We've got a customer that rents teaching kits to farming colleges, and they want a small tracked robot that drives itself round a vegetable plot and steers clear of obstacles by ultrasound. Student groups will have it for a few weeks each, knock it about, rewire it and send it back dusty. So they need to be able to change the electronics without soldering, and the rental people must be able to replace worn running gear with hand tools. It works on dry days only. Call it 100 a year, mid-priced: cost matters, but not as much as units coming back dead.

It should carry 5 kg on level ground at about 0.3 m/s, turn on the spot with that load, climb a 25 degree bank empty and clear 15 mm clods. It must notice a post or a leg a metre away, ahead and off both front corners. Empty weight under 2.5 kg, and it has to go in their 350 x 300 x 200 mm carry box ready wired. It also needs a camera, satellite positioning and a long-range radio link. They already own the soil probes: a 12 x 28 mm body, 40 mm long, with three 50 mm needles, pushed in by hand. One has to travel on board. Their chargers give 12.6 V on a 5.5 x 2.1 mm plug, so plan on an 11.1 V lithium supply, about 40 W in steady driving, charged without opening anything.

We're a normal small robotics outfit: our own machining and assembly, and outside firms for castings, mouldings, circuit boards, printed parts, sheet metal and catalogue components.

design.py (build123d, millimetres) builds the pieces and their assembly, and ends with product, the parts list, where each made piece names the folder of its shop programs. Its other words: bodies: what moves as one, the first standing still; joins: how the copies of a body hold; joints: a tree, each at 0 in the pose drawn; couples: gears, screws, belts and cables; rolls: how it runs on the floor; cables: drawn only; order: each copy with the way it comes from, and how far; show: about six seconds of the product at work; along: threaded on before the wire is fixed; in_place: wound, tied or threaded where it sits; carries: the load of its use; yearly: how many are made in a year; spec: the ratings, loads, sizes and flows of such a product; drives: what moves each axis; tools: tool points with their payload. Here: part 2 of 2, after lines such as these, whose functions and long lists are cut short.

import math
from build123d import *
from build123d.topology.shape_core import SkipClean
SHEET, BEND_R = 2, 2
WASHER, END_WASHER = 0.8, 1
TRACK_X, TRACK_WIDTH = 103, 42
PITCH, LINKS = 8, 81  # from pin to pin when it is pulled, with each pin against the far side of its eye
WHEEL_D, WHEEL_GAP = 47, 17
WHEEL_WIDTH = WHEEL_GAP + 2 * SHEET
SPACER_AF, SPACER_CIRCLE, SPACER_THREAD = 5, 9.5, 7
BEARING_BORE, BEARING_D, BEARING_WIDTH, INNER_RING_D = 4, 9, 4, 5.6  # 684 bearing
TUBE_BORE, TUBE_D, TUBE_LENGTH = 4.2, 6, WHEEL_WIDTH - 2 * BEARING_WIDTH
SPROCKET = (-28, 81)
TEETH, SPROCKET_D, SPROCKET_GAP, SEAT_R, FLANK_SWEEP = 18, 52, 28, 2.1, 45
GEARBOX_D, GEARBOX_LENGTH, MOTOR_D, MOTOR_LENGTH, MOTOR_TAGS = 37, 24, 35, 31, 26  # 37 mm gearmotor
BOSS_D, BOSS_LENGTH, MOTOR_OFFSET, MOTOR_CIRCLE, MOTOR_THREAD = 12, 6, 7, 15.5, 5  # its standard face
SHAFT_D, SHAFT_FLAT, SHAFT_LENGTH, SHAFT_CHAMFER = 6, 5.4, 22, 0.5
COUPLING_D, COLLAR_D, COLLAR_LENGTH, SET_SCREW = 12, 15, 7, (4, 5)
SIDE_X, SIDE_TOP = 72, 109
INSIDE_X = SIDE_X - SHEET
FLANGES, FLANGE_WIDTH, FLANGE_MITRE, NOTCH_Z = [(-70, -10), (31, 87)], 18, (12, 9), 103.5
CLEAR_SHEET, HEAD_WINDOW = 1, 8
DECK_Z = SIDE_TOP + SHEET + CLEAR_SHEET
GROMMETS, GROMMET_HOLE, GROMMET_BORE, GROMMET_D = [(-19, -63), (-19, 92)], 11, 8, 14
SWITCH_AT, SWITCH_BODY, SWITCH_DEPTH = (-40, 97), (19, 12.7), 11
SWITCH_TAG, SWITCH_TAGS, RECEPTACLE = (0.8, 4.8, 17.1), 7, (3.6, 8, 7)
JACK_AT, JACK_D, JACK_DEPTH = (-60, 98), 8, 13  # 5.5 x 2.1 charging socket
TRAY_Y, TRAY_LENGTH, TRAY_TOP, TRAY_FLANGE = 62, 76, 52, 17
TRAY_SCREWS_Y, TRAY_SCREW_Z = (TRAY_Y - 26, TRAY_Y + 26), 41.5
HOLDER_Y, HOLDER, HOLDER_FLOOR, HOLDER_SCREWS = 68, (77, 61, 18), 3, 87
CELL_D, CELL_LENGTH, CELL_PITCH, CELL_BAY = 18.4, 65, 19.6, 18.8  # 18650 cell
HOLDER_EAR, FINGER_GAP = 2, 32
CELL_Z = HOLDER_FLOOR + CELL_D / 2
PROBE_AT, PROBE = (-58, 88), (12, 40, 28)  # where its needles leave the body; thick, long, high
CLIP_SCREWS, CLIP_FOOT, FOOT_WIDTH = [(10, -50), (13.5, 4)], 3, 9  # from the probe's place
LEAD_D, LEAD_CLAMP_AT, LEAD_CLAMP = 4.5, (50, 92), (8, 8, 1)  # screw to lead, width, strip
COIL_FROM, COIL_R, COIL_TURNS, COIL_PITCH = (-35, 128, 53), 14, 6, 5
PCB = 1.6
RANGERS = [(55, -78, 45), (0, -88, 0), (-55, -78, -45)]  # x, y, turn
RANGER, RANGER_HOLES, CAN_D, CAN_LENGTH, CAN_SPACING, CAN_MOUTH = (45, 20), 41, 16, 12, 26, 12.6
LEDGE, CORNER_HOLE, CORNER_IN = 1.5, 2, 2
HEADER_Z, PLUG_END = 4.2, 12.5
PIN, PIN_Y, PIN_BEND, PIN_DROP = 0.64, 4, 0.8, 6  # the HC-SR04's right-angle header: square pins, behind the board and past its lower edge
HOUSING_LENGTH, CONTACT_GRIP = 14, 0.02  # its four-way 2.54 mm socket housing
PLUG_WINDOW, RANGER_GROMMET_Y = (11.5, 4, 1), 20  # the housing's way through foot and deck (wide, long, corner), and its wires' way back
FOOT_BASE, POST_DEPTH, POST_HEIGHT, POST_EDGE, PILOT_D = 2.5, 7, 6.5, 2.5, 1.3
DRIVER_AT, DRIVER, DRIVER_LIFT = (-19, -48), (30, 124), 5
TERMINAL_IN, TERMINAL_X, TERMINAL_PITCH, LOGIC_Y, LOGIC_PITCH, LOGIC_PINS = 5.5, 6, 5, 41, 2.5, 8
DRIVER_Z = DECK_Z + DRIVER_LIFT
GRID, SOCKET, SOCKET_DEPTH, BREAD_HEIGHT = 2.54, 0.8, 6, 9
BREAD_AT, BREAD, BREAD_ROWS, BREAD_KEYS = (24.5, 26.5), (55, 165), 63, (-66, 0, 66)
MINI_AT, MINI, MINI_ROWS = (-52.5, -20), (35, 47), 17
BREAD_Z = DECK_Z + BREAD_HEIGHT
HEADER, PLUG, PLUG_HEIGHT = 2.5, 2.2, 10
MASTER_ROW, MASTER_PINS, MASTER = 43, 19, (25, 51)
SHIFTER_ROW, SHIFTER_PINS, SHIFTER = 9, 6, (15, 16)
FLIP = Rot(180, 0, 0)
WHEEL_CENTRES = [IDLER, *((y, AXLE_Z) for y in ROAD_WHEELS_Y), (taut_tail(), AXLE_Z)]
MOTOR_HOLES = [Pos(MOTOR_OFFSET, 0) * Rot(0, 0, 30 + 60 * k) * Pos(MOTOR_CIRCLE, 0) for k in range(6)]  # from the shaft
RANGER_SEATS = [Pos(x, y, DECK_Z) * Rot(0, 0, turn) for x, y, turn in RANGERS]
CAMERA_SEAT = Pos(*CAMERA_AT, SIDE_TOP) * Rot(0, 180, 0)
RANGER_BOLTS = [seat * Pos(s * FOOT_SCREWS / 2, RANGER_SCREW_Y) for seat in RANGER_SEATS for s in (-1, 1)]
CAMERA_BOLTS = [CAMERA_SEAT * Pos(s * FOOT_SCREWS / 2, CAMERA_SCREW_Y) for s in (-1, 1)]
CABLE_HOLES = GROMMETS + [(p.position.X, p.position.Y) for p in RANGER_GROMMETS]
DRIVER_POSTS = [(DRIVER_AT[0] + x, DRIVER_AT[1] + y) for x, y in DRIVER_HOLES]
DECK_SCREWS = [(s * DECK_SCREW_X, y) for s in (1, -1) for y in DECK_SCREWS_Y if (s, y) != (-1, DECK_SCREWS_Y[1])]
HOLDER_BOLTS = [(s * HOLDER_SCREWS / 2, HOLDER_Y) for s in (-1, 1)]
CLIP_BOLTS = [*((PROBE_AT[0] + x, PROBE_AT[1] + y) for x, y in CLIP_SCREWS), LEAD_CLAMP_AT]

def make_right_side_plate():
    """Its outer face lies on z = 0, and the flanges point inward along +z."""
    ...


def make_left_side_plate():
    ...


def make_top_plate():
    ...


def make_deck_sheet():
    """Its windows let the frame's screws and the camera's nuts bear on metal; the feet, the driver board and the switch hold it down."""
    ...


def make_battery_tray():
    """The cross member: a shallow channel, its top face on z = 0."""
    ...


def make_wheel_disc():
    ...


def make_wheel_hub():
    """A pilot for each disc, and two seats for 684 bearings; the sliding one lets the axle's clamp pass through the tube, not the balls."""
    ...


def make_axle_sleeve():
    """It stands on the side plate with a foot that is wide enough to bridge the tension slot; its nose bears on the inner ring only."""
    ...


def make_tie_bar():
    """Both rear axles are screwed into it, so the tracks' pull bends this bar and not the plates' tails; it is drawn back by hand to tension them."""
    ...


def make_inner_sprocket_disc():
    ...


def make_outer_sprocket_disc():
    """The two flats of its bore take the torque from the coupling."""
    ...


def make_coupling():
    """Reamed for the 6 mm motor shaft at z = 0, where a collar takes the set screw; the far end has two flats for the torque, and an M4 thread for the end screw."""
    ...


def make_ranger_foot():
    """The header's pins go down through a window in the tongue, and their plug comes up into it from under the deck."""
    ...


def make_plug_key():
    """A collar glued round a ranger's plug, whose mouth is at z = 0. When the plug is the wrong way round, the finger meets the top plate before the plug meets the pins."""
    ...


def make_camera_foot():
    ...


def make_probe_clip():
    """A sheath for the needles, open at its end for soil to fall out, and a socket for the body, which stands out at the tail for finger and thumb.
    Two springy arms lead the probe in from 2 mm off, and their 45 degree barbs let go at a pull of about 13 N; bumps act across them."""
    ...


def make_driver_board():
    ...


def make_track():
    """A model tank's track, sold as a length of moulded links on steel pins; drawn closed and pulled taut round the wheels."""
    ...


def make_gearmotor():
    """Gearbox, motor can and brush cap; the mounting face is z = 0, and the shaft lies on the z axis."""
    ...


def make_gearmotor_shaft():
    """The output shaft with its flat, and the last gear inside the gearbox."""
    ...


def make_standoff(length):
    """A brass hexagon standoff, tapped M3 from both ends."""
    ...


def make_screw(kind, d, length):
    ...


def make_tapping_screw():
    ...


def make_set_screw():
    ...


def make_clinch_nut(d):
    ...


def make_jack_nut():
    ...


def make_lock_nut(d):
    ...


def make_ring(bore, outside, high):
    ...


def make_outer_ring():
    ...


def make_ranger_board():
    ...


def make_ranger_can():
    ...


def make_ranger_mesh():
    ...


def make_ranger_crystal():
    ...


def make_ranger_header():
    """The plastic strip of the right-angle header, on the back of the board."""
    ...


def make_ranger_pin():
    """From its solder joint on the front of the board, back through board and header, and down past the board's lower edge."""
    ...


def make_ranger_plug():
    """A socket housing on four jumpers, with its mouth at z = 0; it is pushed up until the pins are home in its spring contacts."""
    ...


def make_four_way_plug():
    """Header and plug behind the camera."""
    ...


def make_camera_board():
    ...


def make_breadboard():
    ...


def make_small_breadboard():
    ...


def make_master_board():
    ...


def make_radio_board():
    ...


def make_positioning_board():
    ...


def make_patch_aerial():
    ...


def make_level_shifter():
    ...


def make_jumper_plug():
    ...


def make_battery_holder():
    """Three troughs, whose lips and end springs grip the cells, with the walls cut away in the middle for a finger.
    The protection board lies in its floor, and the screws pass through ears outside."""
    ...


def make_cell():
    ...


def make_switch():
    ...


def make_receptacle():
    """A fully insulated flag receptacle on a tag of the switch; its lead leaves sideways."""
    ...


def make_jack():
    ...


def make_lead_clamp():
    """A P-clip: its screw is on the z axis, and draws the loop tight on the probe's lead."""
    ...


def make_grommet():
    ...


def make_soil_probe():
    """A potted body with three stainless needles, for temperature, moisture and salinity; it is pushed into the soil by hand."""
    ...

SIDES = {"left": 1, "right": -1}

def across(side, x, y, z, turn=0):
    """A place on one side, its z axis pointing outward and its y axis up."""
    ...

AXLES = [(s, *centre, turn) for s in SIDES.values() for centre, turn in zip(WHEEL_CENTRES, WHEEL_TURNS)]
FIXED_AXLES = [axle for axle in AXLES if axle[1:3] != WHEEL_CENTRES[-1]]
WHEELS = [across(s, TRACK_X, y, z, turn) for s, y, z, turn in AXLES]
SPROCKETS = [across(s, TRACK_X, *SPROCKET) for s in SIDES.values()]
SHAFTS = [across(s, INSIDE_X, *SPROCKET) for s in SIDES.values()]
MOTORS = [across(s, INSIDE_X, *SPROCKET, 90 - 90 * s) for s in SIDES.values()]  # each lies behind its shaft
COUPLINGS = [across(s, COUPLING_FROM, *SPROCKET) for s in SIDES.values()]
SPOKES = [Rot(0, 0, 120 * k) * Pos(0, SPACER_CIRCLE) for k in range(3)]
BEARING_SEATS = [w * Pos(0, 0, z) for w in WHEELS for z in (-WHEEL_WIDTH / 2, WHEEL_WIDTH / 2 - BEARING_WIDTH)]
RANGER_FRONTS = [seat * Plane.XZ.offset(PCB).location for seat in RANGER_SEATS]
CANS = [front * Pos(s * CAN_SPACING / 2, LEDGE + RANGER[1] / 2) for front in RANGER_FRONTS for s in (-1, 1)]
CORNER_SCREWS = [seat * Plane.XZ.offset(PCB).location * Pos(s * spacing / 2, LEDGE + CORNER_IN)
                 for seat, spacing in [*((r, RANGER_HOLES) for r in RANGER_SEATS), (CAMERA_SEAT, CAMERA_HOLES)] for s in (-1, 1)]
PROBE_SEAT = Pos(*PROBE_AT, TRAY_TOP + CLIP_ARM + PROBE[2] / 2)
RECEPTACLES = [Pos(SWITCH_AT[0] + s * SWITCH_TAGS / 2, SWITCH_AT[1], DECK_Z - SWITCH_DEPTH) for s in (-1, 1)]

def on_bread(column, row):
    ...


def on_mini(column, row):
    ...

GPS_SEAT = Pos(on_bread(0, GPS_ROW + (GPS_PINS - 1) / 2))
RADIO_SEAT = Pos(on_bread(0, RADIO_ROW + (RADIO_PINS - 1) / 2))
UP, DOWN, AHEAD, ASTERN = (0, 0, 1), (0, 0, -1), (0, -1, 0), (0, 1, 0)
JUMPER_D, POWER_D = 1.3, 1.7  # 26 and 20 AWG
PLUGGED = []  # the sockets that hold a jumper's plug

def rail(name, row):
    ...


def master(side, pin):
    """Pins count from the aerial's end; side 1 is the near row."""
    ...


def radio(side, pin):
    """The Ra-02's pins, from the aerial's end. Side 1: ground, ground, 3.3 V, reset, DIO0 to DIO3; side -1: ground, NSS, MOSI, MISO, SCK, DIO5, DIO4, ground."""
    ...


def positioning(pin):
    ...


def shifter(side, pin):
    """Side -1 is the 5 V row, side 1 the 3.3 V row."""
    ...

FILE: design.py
def logic(pin):
    """The driver board's keyed socket: the right motor's current, direction and speed, 5 V, ground, and the same three for the left motor."""
    return [(Vector(DRIVER_AT[0] + (pin - (LOGIC_PINS - 1) / 2) * LOGIC_PITCH, DRIVER_AT[1] + LOGIC_Y, DRIVER_Z + PCB + 7), UP)]


def behind(seat, pin, *points):
    """One of four wires that lie side by side: its points as (pitch, y, z, direction) in a ranger's or the camera's own frame."""
    return [((seat * Pos((pin - 1.5) * pitch, y, z)).position, (seat * Pos(way)).position - seat.position) for pitch, y, z, way in points]


def ranger_pin(k, pin):
    """5 V, trigger, echo, ground: down out of the plug, round under the deck, and up through the ranger's own grommet."""
    end, bend, close = LEDGE - HOUSING_LENGTH, (RANGER_GROMMET_Y - PIN_Y) / 2, JUMPER_D + 0.3
    return behind(RANGER_SEATS[k], pin, (GRID, PIN_Y, end, DOWN), ((GRID + close) / 2, PIN_Y + bend, end - bend, ASTERN),
                  (close, RANGER_GROMMET_Y, end, UP), (close, RANGER_GROMMET_Y, HEADER_Z + 9, UP))


def through_grommet(k, slot, count):
    """Up through a grommet, side by side with the other wires."""
    a = math.tau * slot / count
    at = Vector(*GROMMETS[k], DECK_Z) + Vector(math.cos(a), math.sin(a)) * 2.5
    return [(at + (0, 0, -6), UP), (at + (0, 0, 2), UP)]


def camera_pin(pin):
    """5 V, ground, transmit, receive: under the deck to the front grommet."""
    rise = through_grommet(0, 4 + pin, 8)
    return [*behind(CAMERA_SEAT, pin, (GRID, PLUG_END, HEADER_Z, ASTERN)), (Vector(rise[0][0].X - 2, rise[0][0].Y - 6, SIDE_TOP - 9.5), (0.3, 1, 0)), *rise, (rise[1][0] + (0, 0, 12), UP)]


LEAD_END = Vector(56, 8, 88)  # where the sheath of the probe's lead ends


def probe_lead():
    """Coiled behind the tray, it pulls out half a metre; the P-clip takes the pull, and from there on it lies still."""
    start, held = (PROBE_SEAT * Pos(0, PROBE[1])).position, Vector(LEAD_CLAMP_AT[0] + LEAD_CLAMP[0], LEAD_CLAMP_AT[1], TRAY_TOP + LEAD_CLAMP[2] + LEAD_D / 2)
    coil = Helix(COIL_PITCH, COIL_TURNS * COIL_PITCH, COIL_R, lefthand=True).moved(Plane(COIL_FROM, ASTERN, (1, 0, 0)).location)
    quarters = [k / (4 * COIL_TURNS) for k in range(4 * COIL_TURNS + 1)]
    return [(start, ASTERN), (start + (13, 15, -2), (1, 0.1, -0.4)), *((coil @ t, coil % t) for t in quarters),
            (coil @ 1 + (14, -11, -13), (1, -0.5, 0)), (held + (-20, 30, -10), (1, -0.4, 0.3)),
            (held + (0, 8, 0), AHEAD), (held + (0, -8, 0), AHEAD), (held + (0, -50, 0), AHEAD), (LEAD_END, UP)]


def probe_pin(pin):
    """3.3 V, ground, moisture, salinity, temperature: the lead's cores, through the left plate's notch."""
    y, notch, a = FLANGES[0][1] + 4 + 1.6 * pin, SIDE_TOP - 3, math.tau * pin / 5
    return [(LEAD_END + Vector(-math.cos(a), -math.sin(a)) * 1.2, UP), (Vector(INSIDE_X - 2, y, notch), (1, 0, 0)),
            (Vector(SIDE_X + 3.5, y + 7, notch + 6), (0, 0.8, 1)), (Vector(SIDE_X - 1, y + 22, DECK_Z + 18), (-0.3, 0.5, 1))]


def cable(colour, d, points):
    return {"d": d, "finish": f"{colour} plastic", "through": [["frame", [round(v, 2) for v in p], [round(v, 3) for v in Vector(way).normalized()]] for p, way in points]}


def jumper(colour, start, end, crown, sway=0):
    """A wire that arches from one end to the other, up to the height of its crown and swayed to its left."""
    a, b = start[-1][0], end[-1][0]
    along = Vector(b.X - a.X, b.Y - a.Y)
    middle = (a + b) / 2 + Vector(-along.Y, along.X).normalized() * sway
    return cable(colour, JUMPER_D, [*start, (Vector(middle.X, middle.Y, crown), along), *((p, -Vector(way)) for p, way in reversed(end))])


def terminal(x, front):
    """The mouth of a screw terminal on the driver board."""
    return Vector(DRIVER_AT[0] + x, DRIVER_AT[1] + (TERMINAL_IN - 3 if front else DRIVER[1] - TERMINAL_IN + 3), DRIVER_Z + PCB + 3.5)


def motor_lead(side, pole):
    tag = Vector(side * (INSIDE_X - GEARBOX_LENGTH - MOTOR_LENGTH - 4), SPROCKET[0] + MOTOR_OFFSET + pole * MOTOR_TAGS / 2, SPROCKET[1])
    rise = through_grommet(0, (1 - side) + (1 - pole) // 2, 8)
    return cable("red" if pole > 0 else "black", POWER_D, [
        (tag, (-side, 0, 0)), (Vector(side * (4 + pole), tag.Y - 6, tag.Z + 10), (0, -0.7, 1)), (Vector(rise[0][0].X + 5, rise[0][0].Y + 9, SIDE_TOP - 12 + pole), (-0.7, -1, 0.2)),
        *rise, (terminal(side * TERMINAL_X + pole * TERMINAL_PITCH / 2, True), ASTERN)])


def battery_loop(x, reach):
    """From the holder's rear face, in a slack loop behind the left plate, and back close under the deck, above the cells' way out."""
    return [((x, HOLDER_Y + HOLDER[1] / 2, TRAY_TOP + 6), ASTERN), ((x + 23, reach, 68), UP), ((x + 23, 120, 94), (-0.2, -1, 0.5))]


def switch_tag(k):
    """The mouth of a receptacle: the battery's faces aft, the driver board's ahead."""
    return (RECEPTACLES[k] * Pos(0, (0.5 - k) * RECEPTACLE[1], 2 - RECEPTACLE[2])).position


def charging_lead(colour, pole):
    """From the protection board to the socket, between the cells' way out and the probe's."""
    x, y = 2.5 - HOLDER[0] / 2 - pole, HOLDER_Y + HOLDER[1] / 2
    return cable(colour, POWER_D, [((x, y, TRAY_TOP + 6), ASTERN), ((x - 6, y + 9, 74), (-0.2, 0, 1)), ((-50, JACK_AT[1] + 2 * pole, 90), (-1, -0.3, 0.2)),
                                   ((JACK_AT[0], JACK_AT[1] + 2 * pole, DECK_Z - JACK_DEPTH), UP)])


WIRES = [
    # battery, main switch, charging socket and motors
    cable("red", POWER_D, [*battery_loop(30, 143), ((30, 108, 104), (-1, 0, 0)), ((-35, 110, 99), (-1, 0, -0.2)), (switch_tag(0), AHEAD)]),
    cable("red", POWER_D, [(switch_tag(1), AHEAD), ((-29, 85, 97), (1, 0, 0.1)), *through_grommet(1, 3, 4), (terminal(TERMINAL_PITCH / 2, False), AHEAD)]),
    cable("black", POWER_D, [*battery_loop(34, 152), ((34, 102, 100), (-1, -0.2, 0)), ((-8, 96, 98), (-1, -0.2, 0)), *through_grommet(1, 1, 4), (terminal(-TERMINAL_PITCH / 2, False), AHEAD)]),
    charging_lead("red", 1),
    charging_lead("black", -1),
    *(motor_lead(side, pole) for side in SIDES.values() for pole in (1, -1)),
    # 5 V, 3.3 V and ground
    jumper("red", logic(3), rail("5 V", 28), 148, 6),
    jumper("black", logic(4), rail("far ground", 23), 141, -4),
    jumper("red", rail("5 V", 34), master(1, 18), 146, 5),
    jumper("black", rail("far ground", 56), master(-1, 0), 143, -6),
    jumper("orange", master(1, 0), rail("3.3 V", 54), 141, -5),
    jumper("blue", master(1, 13), rail("near ground", 45), 140, 6),
    # direction and speed on GPIO 25, 26, 12 and 27, which the master doesn't raise while it starts; motor currents to GPIO 34 and 33
    jumper("white", logic(1), master(1, 8), 153, 18),
    jumper("purple", logic(2), master(1, 9), 147, -8),
    jumper("blue", logic(6), master(1, 12), 143, 8),
    jumper("grey", logic(7), master(1, 10), 149, 10),
    jumper("yellow", logic(0), master(1, 4), 150, 24),
    jumper("green", logic(5), master(1, 7), 141, -16),
    # rangers: left, middle, right; triggers on GPIO 14, 15 and 4
    jumper("red", ranger_pin(0, 0), rail("5 V", 8), 141, 3),
    jumper("green", ranger_pin(0, 1), master(1, 11), 140, -14),
    jumper("yellow", ranger_pin(0, 2), shifter(-1, 0), 147, 8),
    jumper("blue", ranger_pin(0, 3), rail("far ground", 14), 143, -6),
    jumper("red", ranger_pin(1, 0), rail("5 V", 16), 153, 12),
    jumper("yellow", ranger_pin(1, 1), master(-1, 15), 154, 4),
    jumper("blue", ranger_pin(1, 2), shifter(-1, 1), 143, 6),
    jumper("green", ranger_pin(1, 3), rail("far ground", 18), 149, -8),
    jumper("red", ranger_pin(2, 0), rail("5 V", 11), 151, 8),
    jumper("green", ranger_pin(2, 1), master(-1, 12), 153, 22),
    jumper("yellow", ranger_pin(2, 2), shifter(-1, 4), 139, 6),
    jumper("brown", ranger_pin(2, 3), rail("far ground", 4), 141, 5),
    # level shifter
    jumper("orange", rail("5 V", 22), shifter(-1, 2), 147, 6),
    jumper("purple", rail("far ground", 40), shifter(1, 3), 163, -24),
    jumper("red", rail("3.3 V", 57), shifter(1, 2), 151, -4),
    jumper("white", shifter(1, 0), master(-1, 2), 161, 34),
    jumper("black", shifter(1, 1), master(1, 3), 156, 10),
    jumper("white", shifter(1, 4), master(1, 14), 146, -12),
    # camera
    jumper("red", camera_pin(0), rail("5 V", 26), 146, 6),
    jumper("black", camera_pin(1), rail("far ground", 10), 142, 5),
    jumper("yellow", camera_pin(2), master(1, 2), 150, 14),
    jumper("green", camera_pin(3), master(-1, 5), 157, 20),
    # positioning receiver
    jumper("red", positioning(0), rail("5 V", 32), 144, -6),
    jumper("purple", positioning(1), master(-1, 10), 144, -14),
    jumper("white", positioning(2), master(-1, 11), 149, 6),
    jumper("blue", positioning(3), rail("far ground", 30), 140, -10),
    # radio: DIO0 to GPIO 2; SCK, MISO, MOSI and NSS on GPIO 18, 19, 23 and 5
    jumper("orange", radio(1, 2), rail("3.3 V", 51), 142, 4),
    jumper("blue", radio(1, 0), rail("near ground", 48), 138, -12),
    jumper("green", radio(1, 4), master(-1, 14), 144, -4),
    jumper("yellow", radio(-1, 4), master(-1, 8), 147, -8),
    jumper("purple", radio(-1, 3), master(-1, 7), 141, -14),
    jumper("blue", radio(-1, 2), master(-1, 1), 145, 10),
    jumper("orange", radio(-1, 1), master(-1, 9), 152, 12),
    cable("white", JUMPER_D, [((RADIO_SEAT * Pos(4, -8, HEADER + PCB + 1.3)).position, UP), ((42, 14, 136), (1, 0.8, 0)), ((50, 51, 135), ASTERN), ((50, 129, 146), (0, 1, 0.25))]),  # its whip aerial
    # soil probe
    cable("black", LEAD_D, probe_lead()),
    jumper("orange", probe_pin(0), rail("3.3 V", 60), 140),
    jumper("brown", probe_pin(1), rail("near ground", 59), 141),
    jumper("yellow", probe_pin(2), master(1, 5), 146),
    jumper("purple", probe_pin(3), master(1, 6), 142),
    jumper("yellow", probe_pin(4), master(-1, 13), 148),
]

if __name__ == "__main__":
    wheel_disc, hub, sleeve, tube = make_wheel_disc(), make_wheel_hub(), make_axle_sleeve(), make_ring(TUBE_BORE, TUBE_D, TUBE_LENGTH)
    wheel_spacer, sprocket_spacer, coupling = make_standoff(WHEEL_GAP), make_standoff(SPROCKET_GAP), make_coupling()
    inner_disc, outer_disc, track = make_inner_sprocket_disc(), make_outer_sprocket_disc(), make_track()
    motor, shaft, set_screw = make_gearmotor(), make_gearmotor_shaft(), make_set_screw()
    inner_ring, outer_ring = make_ring(BEARING_BORE, INNER_RING_D, BEARING_WIDTH), make_outer_ring()
    cap_3x8, cap_3x16, cap_4x10, cap_4x50 = (make_screw("cap", *s) for s in ((3, 8), (3, 16), (4, 10), (4, 50)))
    button_3x5, button_3x10, end_washer = make_screw("button", 3, 5), make_screw("button", 3, 10), make_ring(4.3, 12, END_WASHER)
    nut_3, nut_4, washer, tapping = make_lock_nut(3), make_lock_nut(4), make_ring(4.3, 9, WASHER), make_tapping_screw()
    foot, ranger, can, mesh = make_ranger_foot(), make_ranger_board(), make_ranger_can(), make_ranger_mesh()
    crystal, four_way, plug = make_ranger_crystal(), make_four_way_plug(), make_jumper_plug()
    header, header_pin, housing, plug_key = make_ranger_header(), make_ranger_pin(), make_ranger_plug(), make_plug_key()
    cell, grommet, board_spacer = make_cell(), make_grommet(), make_ring(3.2, 6, DRIVER_LIFT)
    clinch_3, clinch_4, receptacle = make_clinch_nut(3), make_clinch_nut(4), make_receptacle()

    assembly = Compound(children=[
        Pos(0, TRAY_Y, TRAY_TOP) * make_battery_tray(),  # Battery tray-1
        Plane.YZ.offset(SIDE_X).location * make_left_side_plate(),  # Left side plate-1
        Plane.YZ.offset(-SIDE_X).location * make_right_side_plate(),  # Right side plate-1
        Pos(0, 0, SIDE_TOP) * make_top_plate(),  # Top plate-1
        Pos(0, 0, SIDE_TOP + SHEET) * make_deck_sheet(),  # Deck sheet-1
        *[across(s, SIDE_X, y, TRAY_SCREW_Z) * button_3x10 for s in SIDES.values() for y in TRAY_SCREWS_Y],  # Tray screw
        *[across(s, INSIDE_X - SHEET, y, TRAY_SCREW_Z) * FLIP * clinch_3 for s in SIDES.values() for y in TRAY_SCREWS_Y],  # Tray nut
        *[Pos(x, y, SIDE_TOP + SHEET) * cap_4x10 for x, y in DECK_SCREWS],  # Deck screw
        *[Pos(x, y, SIDE_TOP - SHEET) * FLIP * clinch_4 for x, y in DECK_SCREWS],  # Deck nut
        *[w * Pos(0, 0, z) * wheel_disc for w in WHEELS for z in (-WHEEL_WIDTH / 2, WHEEL_GAP / 2)],  # Wheel disc
        *[w * hub for w in WHEELS],  # Wheel hub
        *[w * spoke * wheel_spacer for w in WHEELS for spoke in SPOKES],  # Wheel spacer
        *[w * spoke * end * Pos(0, 0, WHEEL_WIDTH / 2) * cap_3x8 for w in WHEELS for end in (FLIP, Pos()) for spoke in SPOKES],  # Wheel screw
        *[seat * outer_ring for seat in BEARING_SEATS],  # Bearing outer ring
        *[seat * inner_ring for seat in BEARING_SEATS],  # Bearing inner ring
        *[w * Pos(0, 0, -TUBE_LENGTH / 2) * tube for w in WHEELS],  # Bearing tube
        *[across(s, SIDE_X, y, z) * sleeve for s, y, z, _ in AXLES],  # Axle sleeve
        *[w * Pos(0, 0, WHEEL_WIDTH / 2) * cap_4x50 for w in WHEELS],  # Axle screw
        *[across(s, INSIDE_X, y, z) * FLIP * washer for s, y, z, _ in FIXED_AXLES],  # Axle washer
        *[across(s, INSIDE_X - WASHER, y, z) * FLIP * nut_4 for s, y, z, _ in FIXED_AXLES],  # Axle nut
        across(1, 0, *WHEEL_CENTRES[-1]) * make_tie_bar(),  # Tie bar-1
        *[m * motor for m in MOTORS],  # Gearmotor
        *[m * shaft for m in SHAFTS],  # Gearmotor shaft
        *[m * hole * Pos(0, 0, SHEET) * button_3x5 for m in MOTORS for hole in MOTOR_HOLES[::2]],  # Motor screw
        *[c * coupling for c in COUPLINGS],  # Coupling
        *[c * Pos(0, SHAFT_FLAT - SHAFT_D / 2 + SET_SCREW[1], COLLAR_LENGTH / 2) * Rot(-90, 0, 0) * set_screw for c in COUPLINGS],  # Set screw
        *[p * Pos(0, 0, -SPROCKET_GAP / 2 - SHEET) * inner_disc for p in SPROCKETS],  # Inner sprocket disc
        *[p * Pos(0, 0, SPROCKET_GAP / 2) * outer_disc for p in SPROCKETS],  # Outer sprocket disc
        *[p * spoke * sprocket_spacer for p in SPROCKETS for spoke in SPOKES],  # Sprocket spacer
        *[p * spoke * end * Pos(0, 0, SPROCKET_GAP / 2 + SHEET) * cap_3x8 for p in SPROCKETS for end in (FLIP, Pos()) for spoke in SPOKES],  # Sprocket screw
        *[p * Pos(0, 0, SPROCKET_GAP / 2 + SHEET) * end_washer for p in SPROCKETS],  # End washer
        *[p * Pos(0, 0, SPROCKET_GAP / 2 + SHEET + END_WASHER) * cap_4x10 for p in SPROCKETS],  # End screw
        *[Pos(s * TRACK_X, 0, 0) * track for s in SIDES.values()],  # Track
        Pos(0, HOLDER_Y, TRAY_TOP) * make_battery_holder(),  # Battery holder-1
        *[Pos(x, y, TRAY_TOP + HOLDER_EAR) * button_3x10 for x, y in HOLDER_BOLTS],  # Holder screw
        *[Pos(x, y, TRAY_TOP - SHEET) * FLIP * nut_3 for x, y in HOLDER_BOLTS],  # Holder nut
        *[Pos(0, HOLDER_Y + k * CELL_PITCH, TRAY_TOP + CELL_Z) * Rot(0, 90 + 180 * k, 0) * Pos(0, 0, -CELL_LENGTH / 2) * cell for k in (-1, 0, 1)],  # Cell
        Pos(*PROBE_AT, TRAY_TOP) * make_probe_clip(),  # Probe clip-1
        Pos(*LEAD_CLAMP_AT, TRAY_TOP) * make_lead_clamp(),  # Lead clamp-1
        *[Pos(x, y, TRAY_TOP + grip) * button_3x10 for (x, y), grip in zip(CLIP_BOLTS, (CLIP_FOOT, CLIP_FOOT, 2 * LEAD_CLAMP[2]))],  # Clip screw
        *[Pos(x, y, TRAY_TOP - SHEET) * FLIP * nut_3 for x, y in CLIP_BOLTS],  # Clip nut
        PROBE_SEAT * make_soil_probe(),  # Soil probe-1
        Pos(*SWITCH_AT, DECK_Z) * make_switch(),  # Main switch-1
        *[place * receptacle for place in RECEPTACLES],  # Switch receptacle
        Pos(*JACK_AT, DECK_Z) * make_jack(),  # Charging socket-1
        Pos(*JACK_AT, SIDE_TOP) * Rot(180, 0, 90) * make_jack_nut(),  # Socket nut-1
        *[Pos(x, y, DECK_Z) * grommet for x, y in CABLE_HOLES],  # Grommet
        *[seat * foot for seat in RANGER_SEATS],  # Ranger foot
        *[seat * ranger for seat in RANGER_SEATS],  # Ranger board
        *[place * can for place in CANS],  # Ranger can
        *[place * Pos(0, 0, CAN_LENGTH - 2) * mesh for place in CANS],  # Ranger mesh
        *[front * Pos(0, LEDGE + RANGER[1] - 2.5) * crystal for front in RANGER_FRONTS],  # Ranger crystal
        *[seat * header for seat in RANGER_SEATS],  # Ranger header
        *[seat * Pos((k - 1.5) * GRID, 0) * header_pin for seat in RANGER_SEATS for k in range(4)],  # Ranger pin
        *[seat * Pos(0, PIN_Y, LEDGE) * housing for seat in RANGER_SEATS],  # Ranger plug
        *[seat * Pos(0, PIN_Y, LEDGE) * plug_key for seat in RANGER_SEATS],  # Plug key
        CAMERA_SEAT * make_camera_foot(),  # Camera foot-1
        CAMERA_SEAT * make_camera_board(),  # Camera board-1
        CAMERA_SEAT * four_way,  # Camera plug-1
        *[place * tapping for place in CORNER_SCREWS],  # Corner screw
        *[place * Pos(0, 0, FOOT_BASE) * button_3x10 for place in RANGER_BOLTS],  # Foot screw
        *[place * Pos(0, 0, -CLEAR_SHEET - SHEET) * FLIP * nut_3 for place in RANGER_BOLTS],  # Foot nut
        *[place * Pos(0, 0, FOOT_BASE) * button_3x10 for place in CAMERA_BOLTS],  # Camera screw
        *[place * Pos(0, 0, -SHEET) * FLIP * nut_3 for place in CAMERA_BOLTS],  # Camera nut
        *[Pos(x, y, DECK_Z) * board_spacer for x, y in DRIVER_POSTS],  # Board spacer

        Pos(*DRIVER_AT, DRIVER_Z) * make_driver_board(),  # Driver board-1
        *[Pos(x, y, DRIVER_Z + PCB) * cap_3x16 for x, y in DRIVER_POSTS],  # Board screw
        *[Pos(x, y, SIDE_TOP) * FLIP * nut_3 for x, y in DRIVER_POSTS],  # Board nut
        Pos(*BREAD_AT, BREAD_Z) * make_breadboard(),  # Breadboard-1
        Pos(*MINI_AT, BREAD_Z) * make_small_breadboard(),  # Small breadboard-1
        Pos(on_bread(0, MASTER_ROW + (MASTER_PINS - 1) / 2)) * make_master_board(),  # Master board-1
        RADIO_SEAT * make_radio_board(),  # Radio board-1
        GPS_SEAT * make_positioning_board(),  # Positioning board-1
        GPS_SEAT * Pos(2, -3, HEADER + PCB) * make_patch_aerial(),  # Patch aerial-1
        Pos(on_mini(0, SHIFTER_ROW + (SHIFTER_PINS - 1) / 2)) * make_level_shifter(),  # Level shifter-1
        *[Pos(socket) * plug for socket in PLUGGED],  # Jumper plug
    ])


# ---------------------------------------------------------------- the product

def copies(piece, count, group=0):
    """The names of the group-th set of count copies."""
    return [f"{piece}-{group * count + k + 1}" for k in range(count)]


def made(folder, material, finish, **more):
    return {"folder": folder, "material": material, "finish": finish, **more}


def bought(name, material, finish, grams, **more):
    return {"bought": name, "material": material, "finish": finish, "grams": grams, **more}


def screw(name):
    return {"bought": name, "finish": "stainless steel"}


def tapped(d, start, end):
    return {"male": False, "d": d, "pitch": {3: 0.5, 4: 0.7}[d], "from": list(start), "to": list(end)}


def standoff(length, grams):
    return bought(f"brass hexagon standoff M3 x {length}, {SPACER_AF} across flats, female both ends", "brass", "brass", grams,
                  threads=[tapped(3, (0, 0, s * length / 2), (0, 0, s * (length / 2 - SPACER_THREAD))) for s in (-1, 1)])


def put(names, way=None, travel=30):
    names = [names] if isinstance(names, str) else names
    return {"put": names, "from": list(way), "travel": travel} if way else {"put": names}


def wheel_steps(k, side):
    """One bearing wheel, built on the bench with its axle screw and sleeve."""
    out, inward = (side, 0, 0), (-side, 0, 0)
    rings = [[f"Bearing outer ring-{n}", f"Bearing inner ring-{n}"] for n in (2 * k + 1, 2 * k + 2)]
    discs, screws = copies("Wheel disc", 2, k), copies("Wheel screw", 6, k)
    return [put(f"Wheel hub-{k + 1}"), put(rings[0], inward), put(f"Bearing tube-{k + 1}", out), put(rings[1], out),
            put(discs[0], inward), put(copies("Wheel spacer", 3, k), out), put(screws[:3], inward), put(discs[1], out), put(screws[3:], out),
            put(f"Axle screw-{k + 1}", out, 55), put(f"Axle sleeve-{k + 1}", inward, 35)]


def fit_wheel(k, side):
    return [{"group": WHEEL_NAMES[k], "steps": wheel_steps(k, side)}, put(f"@{WHEEL_NAMES[k]}", (side, 0, 0), 65)]


def side_steps(n, name, side):
    """A side plate gets its clinch nuts, motor, sprocket and four fixed wheels before the frame is closed.
    Two pins lie across opposite tooth gaps of a sprocket while its screws are tightened; the coupling is pushed home on the shaft's end."""
    out, inward, k, screws = (side, 0, 0), (-side, 0, 0), n + 1, copies("Sprocket screw", 6, n)
    return [put(f"{name.title()} side plate-1"), put(DECK_NUTS[name], DOWN, 10),
            put([f"Gearmotor-{k}", f"Gearmotor shaft-{k}"], inward), put(copies("Motor screw", 3, n), out),
            put(f"Coupling-{k}", out), put(f"Set screw-{k}", UP, 10),
            {"group": f"{name} sprocket", "steps": [put(f"Inner sprocket disc-{k}"), put(copies("Sprocket spacer", 3, n), out), put(screws[:3], inward),
                                                    put(f"Outer sprocket disc-{k}", out), put(screws[3:], out)]},
            put(f"@{name} sprocket", out, 50), put(f"End washer-{k}", out), put(f"End screw-{k}", out),
            *(step for w in range(5 * n, 5 * n + 4) for step in fit_wheel(w, side)),
            put(copies("Axle washer", 4, n), inward, 12), put(copies("Axle nut", 4, n), inward, 12)]


def ranger_parts(k):
    return [f"Ranger board-{k + 1}", *copies("Ranger can", 2, k), *copies("Ranger mesh", 2, k), f"Ranger crystal-{k + 1}", f"Ranger header-{k + 1}", *copies("Ranger pin", 4, k)]


def sensor_steps(k, name, foot, parts, screws, nuts, seat, way):
    """A ranger or the camera is set down on its foot's ledge and screwed to the posts, and the foot bolted to the top plate."""
    ahead = tuple((seat * Pos(AHEAD)).position - seat.position)
    return [{"group": name, "steps": [put(foot), put(parts, way), put(copies("Corner screw", 2, k), ahead)]},
            put(f"@{name}", way, 35), put(screws, way), put(nuts, tuple(-Vector(way)))]


WHEEL_NAMES = [f"{side} {wheel}" for side in SIDES for wheel in ("idler", "road wheel 1", "road wheel 2", "road wheel 3", "rear wheel")]
DECK_NUTS = {name: [f"Deck nut-{k + 1}" for k, (x, _) in enumerate(DECK_SCREWS) if x * s > 0] for name, s in SIDES.items()}
JUMPER_PLUGS = copies("Jumper plug", len(PLUGGED))
MODULES = ["Master board-1", "Radio board-1", "Positioning board-1"]
PLATE, ANODISED = "aluminium 5052-H32", "aluminium"
GEARMOTOR = "37 mm DC gear motor 12 V, 50:1, 200 rpm unloaded, 0.49 N m at 1.5 A, 6 mm D shaft"
RANGER_UNIT, CAMERA_UNIT = "HC-SR04 ultrasonic ranger module 5 V 15 mA, with right-angle header", "ESP32 camera module 5 V 0.3 A, with plug"
GPS_UNIT = "NEO-6M satellite positioning module 5 V 50 mA"

product = {
    "name": "Tracked farm crawler with three ultrasonic rangers",
    "yearly": 100,
    "pieces": {
        "Left side plate": made("left_side_plate", PLATE, ANODISED),
        "Right side plate": made("right_side_plate", PLATE, ANODISED),
        "Top plate": made("top_plate", PLATE, ANODISED),
        "Battery tray": made("battery_tray", PLATE, ANODISED),
        "Deck sheet": made("deck_sheet", "acrylic", "clear"),
        "Wheel disc": made("wheel_disc", PLATE, ANODISED),
        "Wheel hub": made("wheel_hub", "aluminium 6061-T6", "aluminium"),
        "Axle sleeve": made("axle_sleeve", "aluminium 6061-T6", "aluminium"),
        "Tie bar": made("tie_bar", "aluminium 6061-T6", "aluminium"),
        "Inner sprocket disc": made("inner_sprocket_disc", PLATE, ANODISED),
        "Outer sprocket disc": made("outer_sprocket_disc", PLATE, ANODISED),
        "Coupling": made("coupling", "aluminium 6061-T6", "aluminium"),
        "Ranger foot": made("ranger_foot", "PA12", "dark grey plastic"),
        "Camera foot": made("camera_foot", "PA12", "dark grey plastic"),
        "Probe clip": made("probe_clip", "PA12", "dark grey plastic"),
        "Plug key": made("plug_key", "PA12", "dark grey plastic"),
        "Driver board": made("driver_board", "FR4", "blue plastic"),
        "Track": bought(f"plastic link track chain, {TRACK_WIDTH} mm wide, {LINKS} links of {PITCH} mm on steel pins", "acetal (POM)", "black plastic", 140),
        "Gearmotor": bought(GEARMOTOR, "steel", "zinc steel", 179,
                            threads=[tapped(3, hole.position, hole.position - (0, 0, MOTOR_THREAD)) for hole in MOTOR_HOLES]),
        "Gearmotor shaft": bought(GEARMOTOR, "steel", "steel", 11),
        "Wheel spacer": standoff(WHEEL_GAP, 2.2),
        "Sprocket spacer": standoff(SPROCKET_GAP, 3.7),
        "Bearing tube": bought(f"round aluminium spacer {TUBE_BORE} x {TUBE_D} x {TUBE_LENGTH}", "aluminium", "aluminium", 0.5),
        "Bearing outer ring": {"bought": "BEARING 684"},
        "Bearing inner ring": {"bought": "BEARING 684"},
        # Screws that don't run in a self-locking nut take medium threadlocker.
        **{name: screw("ISO4762 M3x8") for name in ("Wheel screw", "Sprocket screw")},
        **{name: screw("ISO4762 M4x10") for name in ("End screw", "Deck screw")},
        **{name: screw("ISO7380 M3x10") for name in ("Tray screw", "Holder screw", "Clip screw", "Foot screw", "Camera screw")},
        **{name: {"bought": "ISO10511 M3"} for name in ("Holder nut", "Board nut", "Clip nut", "Foot nut", "Camera nut")},
        "Tray nut": {"bought": "CLINCH M3"},
        "Deck nut": {"bought": "CLINCH M4"},
        "Axle nut": {"bought": "ISO10511 M4"},
        "Axle screw": screw("ISO4762 M4x50"),
        "Axle washer": {"bought": "ISO7089 M4"},
        "End washer": bought("large washer 4.3 x 12 x 1, ISO 7093", "stainless steel 304", "stainless steel", 0.8),
        "Motor screw": screw("ISO7380 M3x5"),
        "Board screw": screw("ISO4762 M3x16"),
        "Set screw": screw("ISO4026 M4x5"),
        "Corner screw": {"bought": "TAPPING 1.7x6"},
        "Board spacer": bought("nylon spacer 3.2 x 6 x 5", "PA6", "black plastic", 0.1),
        "Grommet": bought("rubber grommet, 8 mm bore, for an 11 mm hole", "rubber", "black rubber", 0.6),
        "Cell": {"bought": "CELL 18650"},
        "Battery holder": bought("3 x 18650 battery holder 11.1 V with spring clips and finger cut-outs, 10 A protection and balancing board with charging leads, and thermistor", "ABS", "black plastic", 35),
        "Main switch": {"bought": "SWITCH rocker"},
        "Switch receptacle": bought("insulated flag receptacle 4.8 x 0.8", "brass", "red plastic", 0.6),
        "Charging socket": {"bought": "JACK 5.5x2.1"},
        "Socket nut": {"bought": "ISO4035 M8x1"},
        "Lead clamp": bought(f"nylon P-clip for {LEAD_D} mm cable", "PA6", "black plastic", 0.4),
        "Soil probe": bought("soil probe for temperature, moisture and salinity, 3.3 V 10 mA, with coiled lead", "ABS", "black plastic", 28),
        "Ranger board": bought(RANGER_UNIT, "FR4", "#12306e plastic", 3.6),
        "Ranger can": bought(RANGER_UNIT, "aluminium", "aluminium", 2),
        "Ranger mesh": bought(RANGER_UNIT, "steel", "#1c1a19 paint", 0.1),
        "Ranger crystal": bought(RANGER_UNIT, "steel", "chrome", 0.4),
        "Ranger header": bought(RANGER_UNIT, "PA6", "black plastic", 0.07),
        "Ranger pin": bought(RANGER_UNIT, "brass", "chrome", 0.06),
        "Ranger plug": bought("four-way jumper wire socket housing with spring contacts, 2.54 mm", "PA6", "black plastic", 0.6),
        "Camera board": bought(CAMERA_UNIT, "FR4", "black plastic", 9),
        "Camera plug": bought(CAMERA_UNIT, "PA6", "black plastic", 0.6),
        "Breadboard": bought("830-point solderless breadboard, self-adhesive", "ABS", "#f1ece0 plastic", 75),
        "Small breadboard": bought("170-point solderless breadboard, self-adhesive", "ABS", "#f1ece0 plastic", 13),
        "Master board": bought("ESP32 wireless controller module, 38 pins, 5 V 0.3 A", "FR4", "#15171c plastic", 10),
        "Radio board": bought("LoRa radio module 433 MHz, 3.3 V 0.12 A", "FR4", "#12306e plastic", 4),
        "Positioning board": bought(GPS_UNIT, "FR4", "#12306e plastic", 5),
        "Patch aerial": bought(GPS_UNIT, "ceramic", "#8a6a4a paint", 6),
        "Level shifter": bought("4-channel level shifter module, 5 V to 3.3 V", "FR4", "#12306e plastic", 1.5),
        "Jumper plug": bought("jumper wire plug, 2.54 mm", "PA6", "black plastic", 0.15),
    },
    "bodies": {
        "frame": ["Battery tray-1"],
        **{f"{side} sprocket": [f"{piece}-{n + 1}" for piece in ("Gearmotor shaft", "Coupling", "Set screw", "Inner sprocket disc", "Outer sprocket disc", "End washer", "End screw")]
           + copies("Sprocket spacer", 3, n) + copies("Sprocket screw", 6, n) for n, side in enumerate(SIDES)},
        **{name: [f"Wheel hub-{k + 1}", *copies("Wheel disc", 2, k), *copies("Wheel spacer", 3, k), *copies("Wheel screw", 6, k), *copies("Bearing outer ring", 2, k)]
           for k, name in enumerate(WHEEL_NAMES)},
    },
    "joins": [
        *([f"Bearing outer ring-{2 * k + 1}", f"Wheel hub-{k + 1}", "press"] for k in range(len(WHEELS))),
        *([nut, f"{name.title()} side plate-1", "press"] for name in SIDES for nut in DECK_NUTS[name]),
        *([nut, "Battery tray-1", "press"] for nut in copies("Tray nut", 4)),
        *([board, "Deck sheet-1", "glue"] for board in ("Breadboard-1", "Small breadboard-1")),  # by their adhesive backs
        *([module, "Breadboard-1", "press"] for module in MODULES),
        ["Level shifter-1", "Small breadboard-1", "press"],
        *([name, "Breadboard-1" if x > DRIVER_AT[0] else "Small breadboard-1", "press"] for name, (x, _, _) in zip(JUMPER_PLUGS, PLUGGED)),
        *([f"Ranger plug-{k + 1}", pin, "press"] for k in range(len(RANGERS)) for pin in copies("Ranger pin", 4, k)),
        *([f"Plug key-{k + 1}", f"Ranger plug-{k + 1}", "glue"] for k in range(len(RANGERS))),
        *([name, "Main switch-1", "press"] for name in copies("Switch receptacle", 2)),
        *([cell, "Battery holder-1", "snap"] for cell in copies("Cell", 3)),
        ["Soil probe-1", "Probe clip-1", "snap"],
        ["Main switch-1", "Top plate-1", "snap"],  # its own spring lugs catch under the plate and aren't drawn
    ],
    "joints": [
        *({"name": f"{side} drive", "type": "hinge", "on": "frame", "moves": f"{side} sprocket", "at": [s * INSIDE_X, *SPROCKET], "axis": [1, 0, 0]} for side, s in SIDES.items()),
        *({"name": name, "type": "hinge", "on": "frame", "moves": name, "at": [s * TRACK_X, y, z], "axis": [1, 0, 0]} for name, (s, y, z, _) in zip(WHEEL_NAMES, AXLES)),
    ],
    "couples": [{"follows": name, "drive": f"{name.split()[0]} drive", "belt": f"Track-{k // 5 + 1}",
                 "between": [f"Wheel disc-{2 * k + 1 + k % 2}", f"{('Inner', 'Outer')[k % 2]} sprocket disc-{k // 5 + 1}"]} for k, name in enumerate(WHEEL_NAMES)],
    # At 12 V a motor runs free at 200 rpm and 0.2 A, and stalls at 2.06 N m and 5.5 A: 0.39 N m for each further ampere.
    # Rated, it takes 1.46 A at 152 rpm and pulls 21 N at 0.37 m/s; the drivers' limit of 2.2 A gives 0.78 N m and 34 N.
    "drives": [{"joint": f"{side} drive", "by": [f"Gearmotor-{n + 1}", f"Gearmotor shaft-{n + 1}"], "rated": 0.49, "peak": 0.78, "speed": 1200, "brake": False}
               for n, side in enumerate(SIDES)],
    "rolls": {"along": [0, -1, 0], "wheels": [["left road wheel 2", "Wheel disc-6"]], "driven_by": "left road wheel 2"},
    "tools": [{"on": "Top plate-1", "at": [0, 10, DECK_Z], "payload_kg": 5}],
    "carries": [{"on": ["Top plate-1"], "newtons": 50}],
    # 11.1 V, 7.5 A at most: three cells > holder's protection board > main switch (the hard stop: it cuts both drives) > 7.5 A blade fuse on the driver board.
    #   Left and right gearmotor, 1.5 A rated, 2.2 A peak: a DRV8874 each (0.7 W rated, 1.5 W peak), red and black 20 AWG leads through the front grommet.
    #   No brakes or encoders; each driver reports its current, and the master stops a motor that stays at the limit for two seconds.
    # 12.6 V, 1 A from a three-cell charger: charging socket > holder's protection board > cells, which stay in place; the main switch may be off.
    # 5 V, 0.9 A of the 3 A that it can give: LM2596 on the driver board > keyed socket > far rails of the breadboard > master, three rangers, camera, positioning receiver, level shifter.
    # 3.3 V, 0.5 A: the master's regulator > near rails > radio, soil probe, level shifter.
    # Signals, all to the master: direction and speed for each motor driver (which pulls them low itself), and its current; three triggers; three echoes through the level shifter;
    #   a serial pair each for the camera and the positioning receiver; five lines for the radio; two analogue lines and a digital one from the soil probe.
    "cables": WIRES,
    "order": [
        put("Battery tray-1"), *(put(copies("Tray nut", 2, n), (-s, 0, 0), 8) for n, s in enumerate(SIDES.values())),
        put("Battery holder-1", UP), put(copies("Holder screw", 2), UP), put(copies("Holder nut", 2), DOWN),
        put(["Probe clip-1", "Lead clamp-1"], UP), put(copies("Clip screw", 3), UP), put(copies("Clip nut", 3), DOWN),
        *(step for n, (name, s) in enumerate(SIDES.items()) for step in (
            {"group": f"{name} side", "steps": side_steps(n, name, s)}, put(f"@{name} side", (s, 0, 0), 70), put(copies("Tray screw", 2, n), (s, 0, 0), 15))),
        put("Tie bar-1", ASTERN), *(step for n, s in enumerate(SIDES.values()) for step in fit_wheel(5 * n + 4, s)),
        {"group": "deck", "steps": [
            put("Top plate-1"), put("Deck sheet-1", UP), put(copies("Grommet", len(CABLE_HOLES)), UP), put("Charging socket-1", UP), put("Socket nut-1", DOWN),
            put("Main switch-1", UP), put(copies("Switch receptacle", 2), DOWN),
            *(step for k in range(3) for step in sensor_steps(k, f"ranger {k + 1}", f"Ranger foot-{k + 1}", ranger_parts(k),
                                                              copies("Foot screw", 2, k), copies("Foot nut", 2, k), RANGER_SEATS[k], UP)),
            *sensor_steps(3, "camera", "Camera foot-1", ["Camera board-1", "Camera plug-1"], copies("Camera screw", 2), copies("Camera nut", 2), CAMERA_SEAT, DOWN),
            *(step for k in range(1, len(RANGERS) + 1) for step in (
                {"group": f"ranger plug {k}", "steps": [put(f"Ranger plug-{k}"), put(f"Plug key-{k}", UP)]}, put(f"@ranger plug {k}", DOWN, 15))),
            put(copies("Board spacer", 4), UP), put("Driver board-1", UP), put(copies("Board screw", 4), UP), put(copies("Board nut", 4), DOWN)]},
        put("@deck", UP, 40), put(copies("Deck screw", len(DECK_SCREWS)), UP),
        {"put": copies("Track", 2), "in_place": "wound"},  # each is laid round its wheels open, and closed with its last pin
        put(["Breadboard-1", "Small breadboard-1"], UP), put([*MODULES, "Patch aerial-1", "Level shifter-1"], UP), put(JUMPER_PLUGS, UP),
        {"put": copies("Cell", 3), "path": [[0, 0, 18], [0, 90, 0]]},  # through the open rear, the front one first; they come out only to be replaced
        put("Soil probe-1", ASTERN, 100),
    ],
    "show": [{"move": {"left drive": 360 * left, "right drive": 360 * right}, "seconds": seconds}
             for left, right, seconds in ((2, 2, 2), (1, 1, 1.2), (1, 2, 1.2), (2.5, 3.5, 1.6))],
    "spec": {"grams": 2100, "size": [248, 292, None], "volts": 11.1, "watts": 40},
}
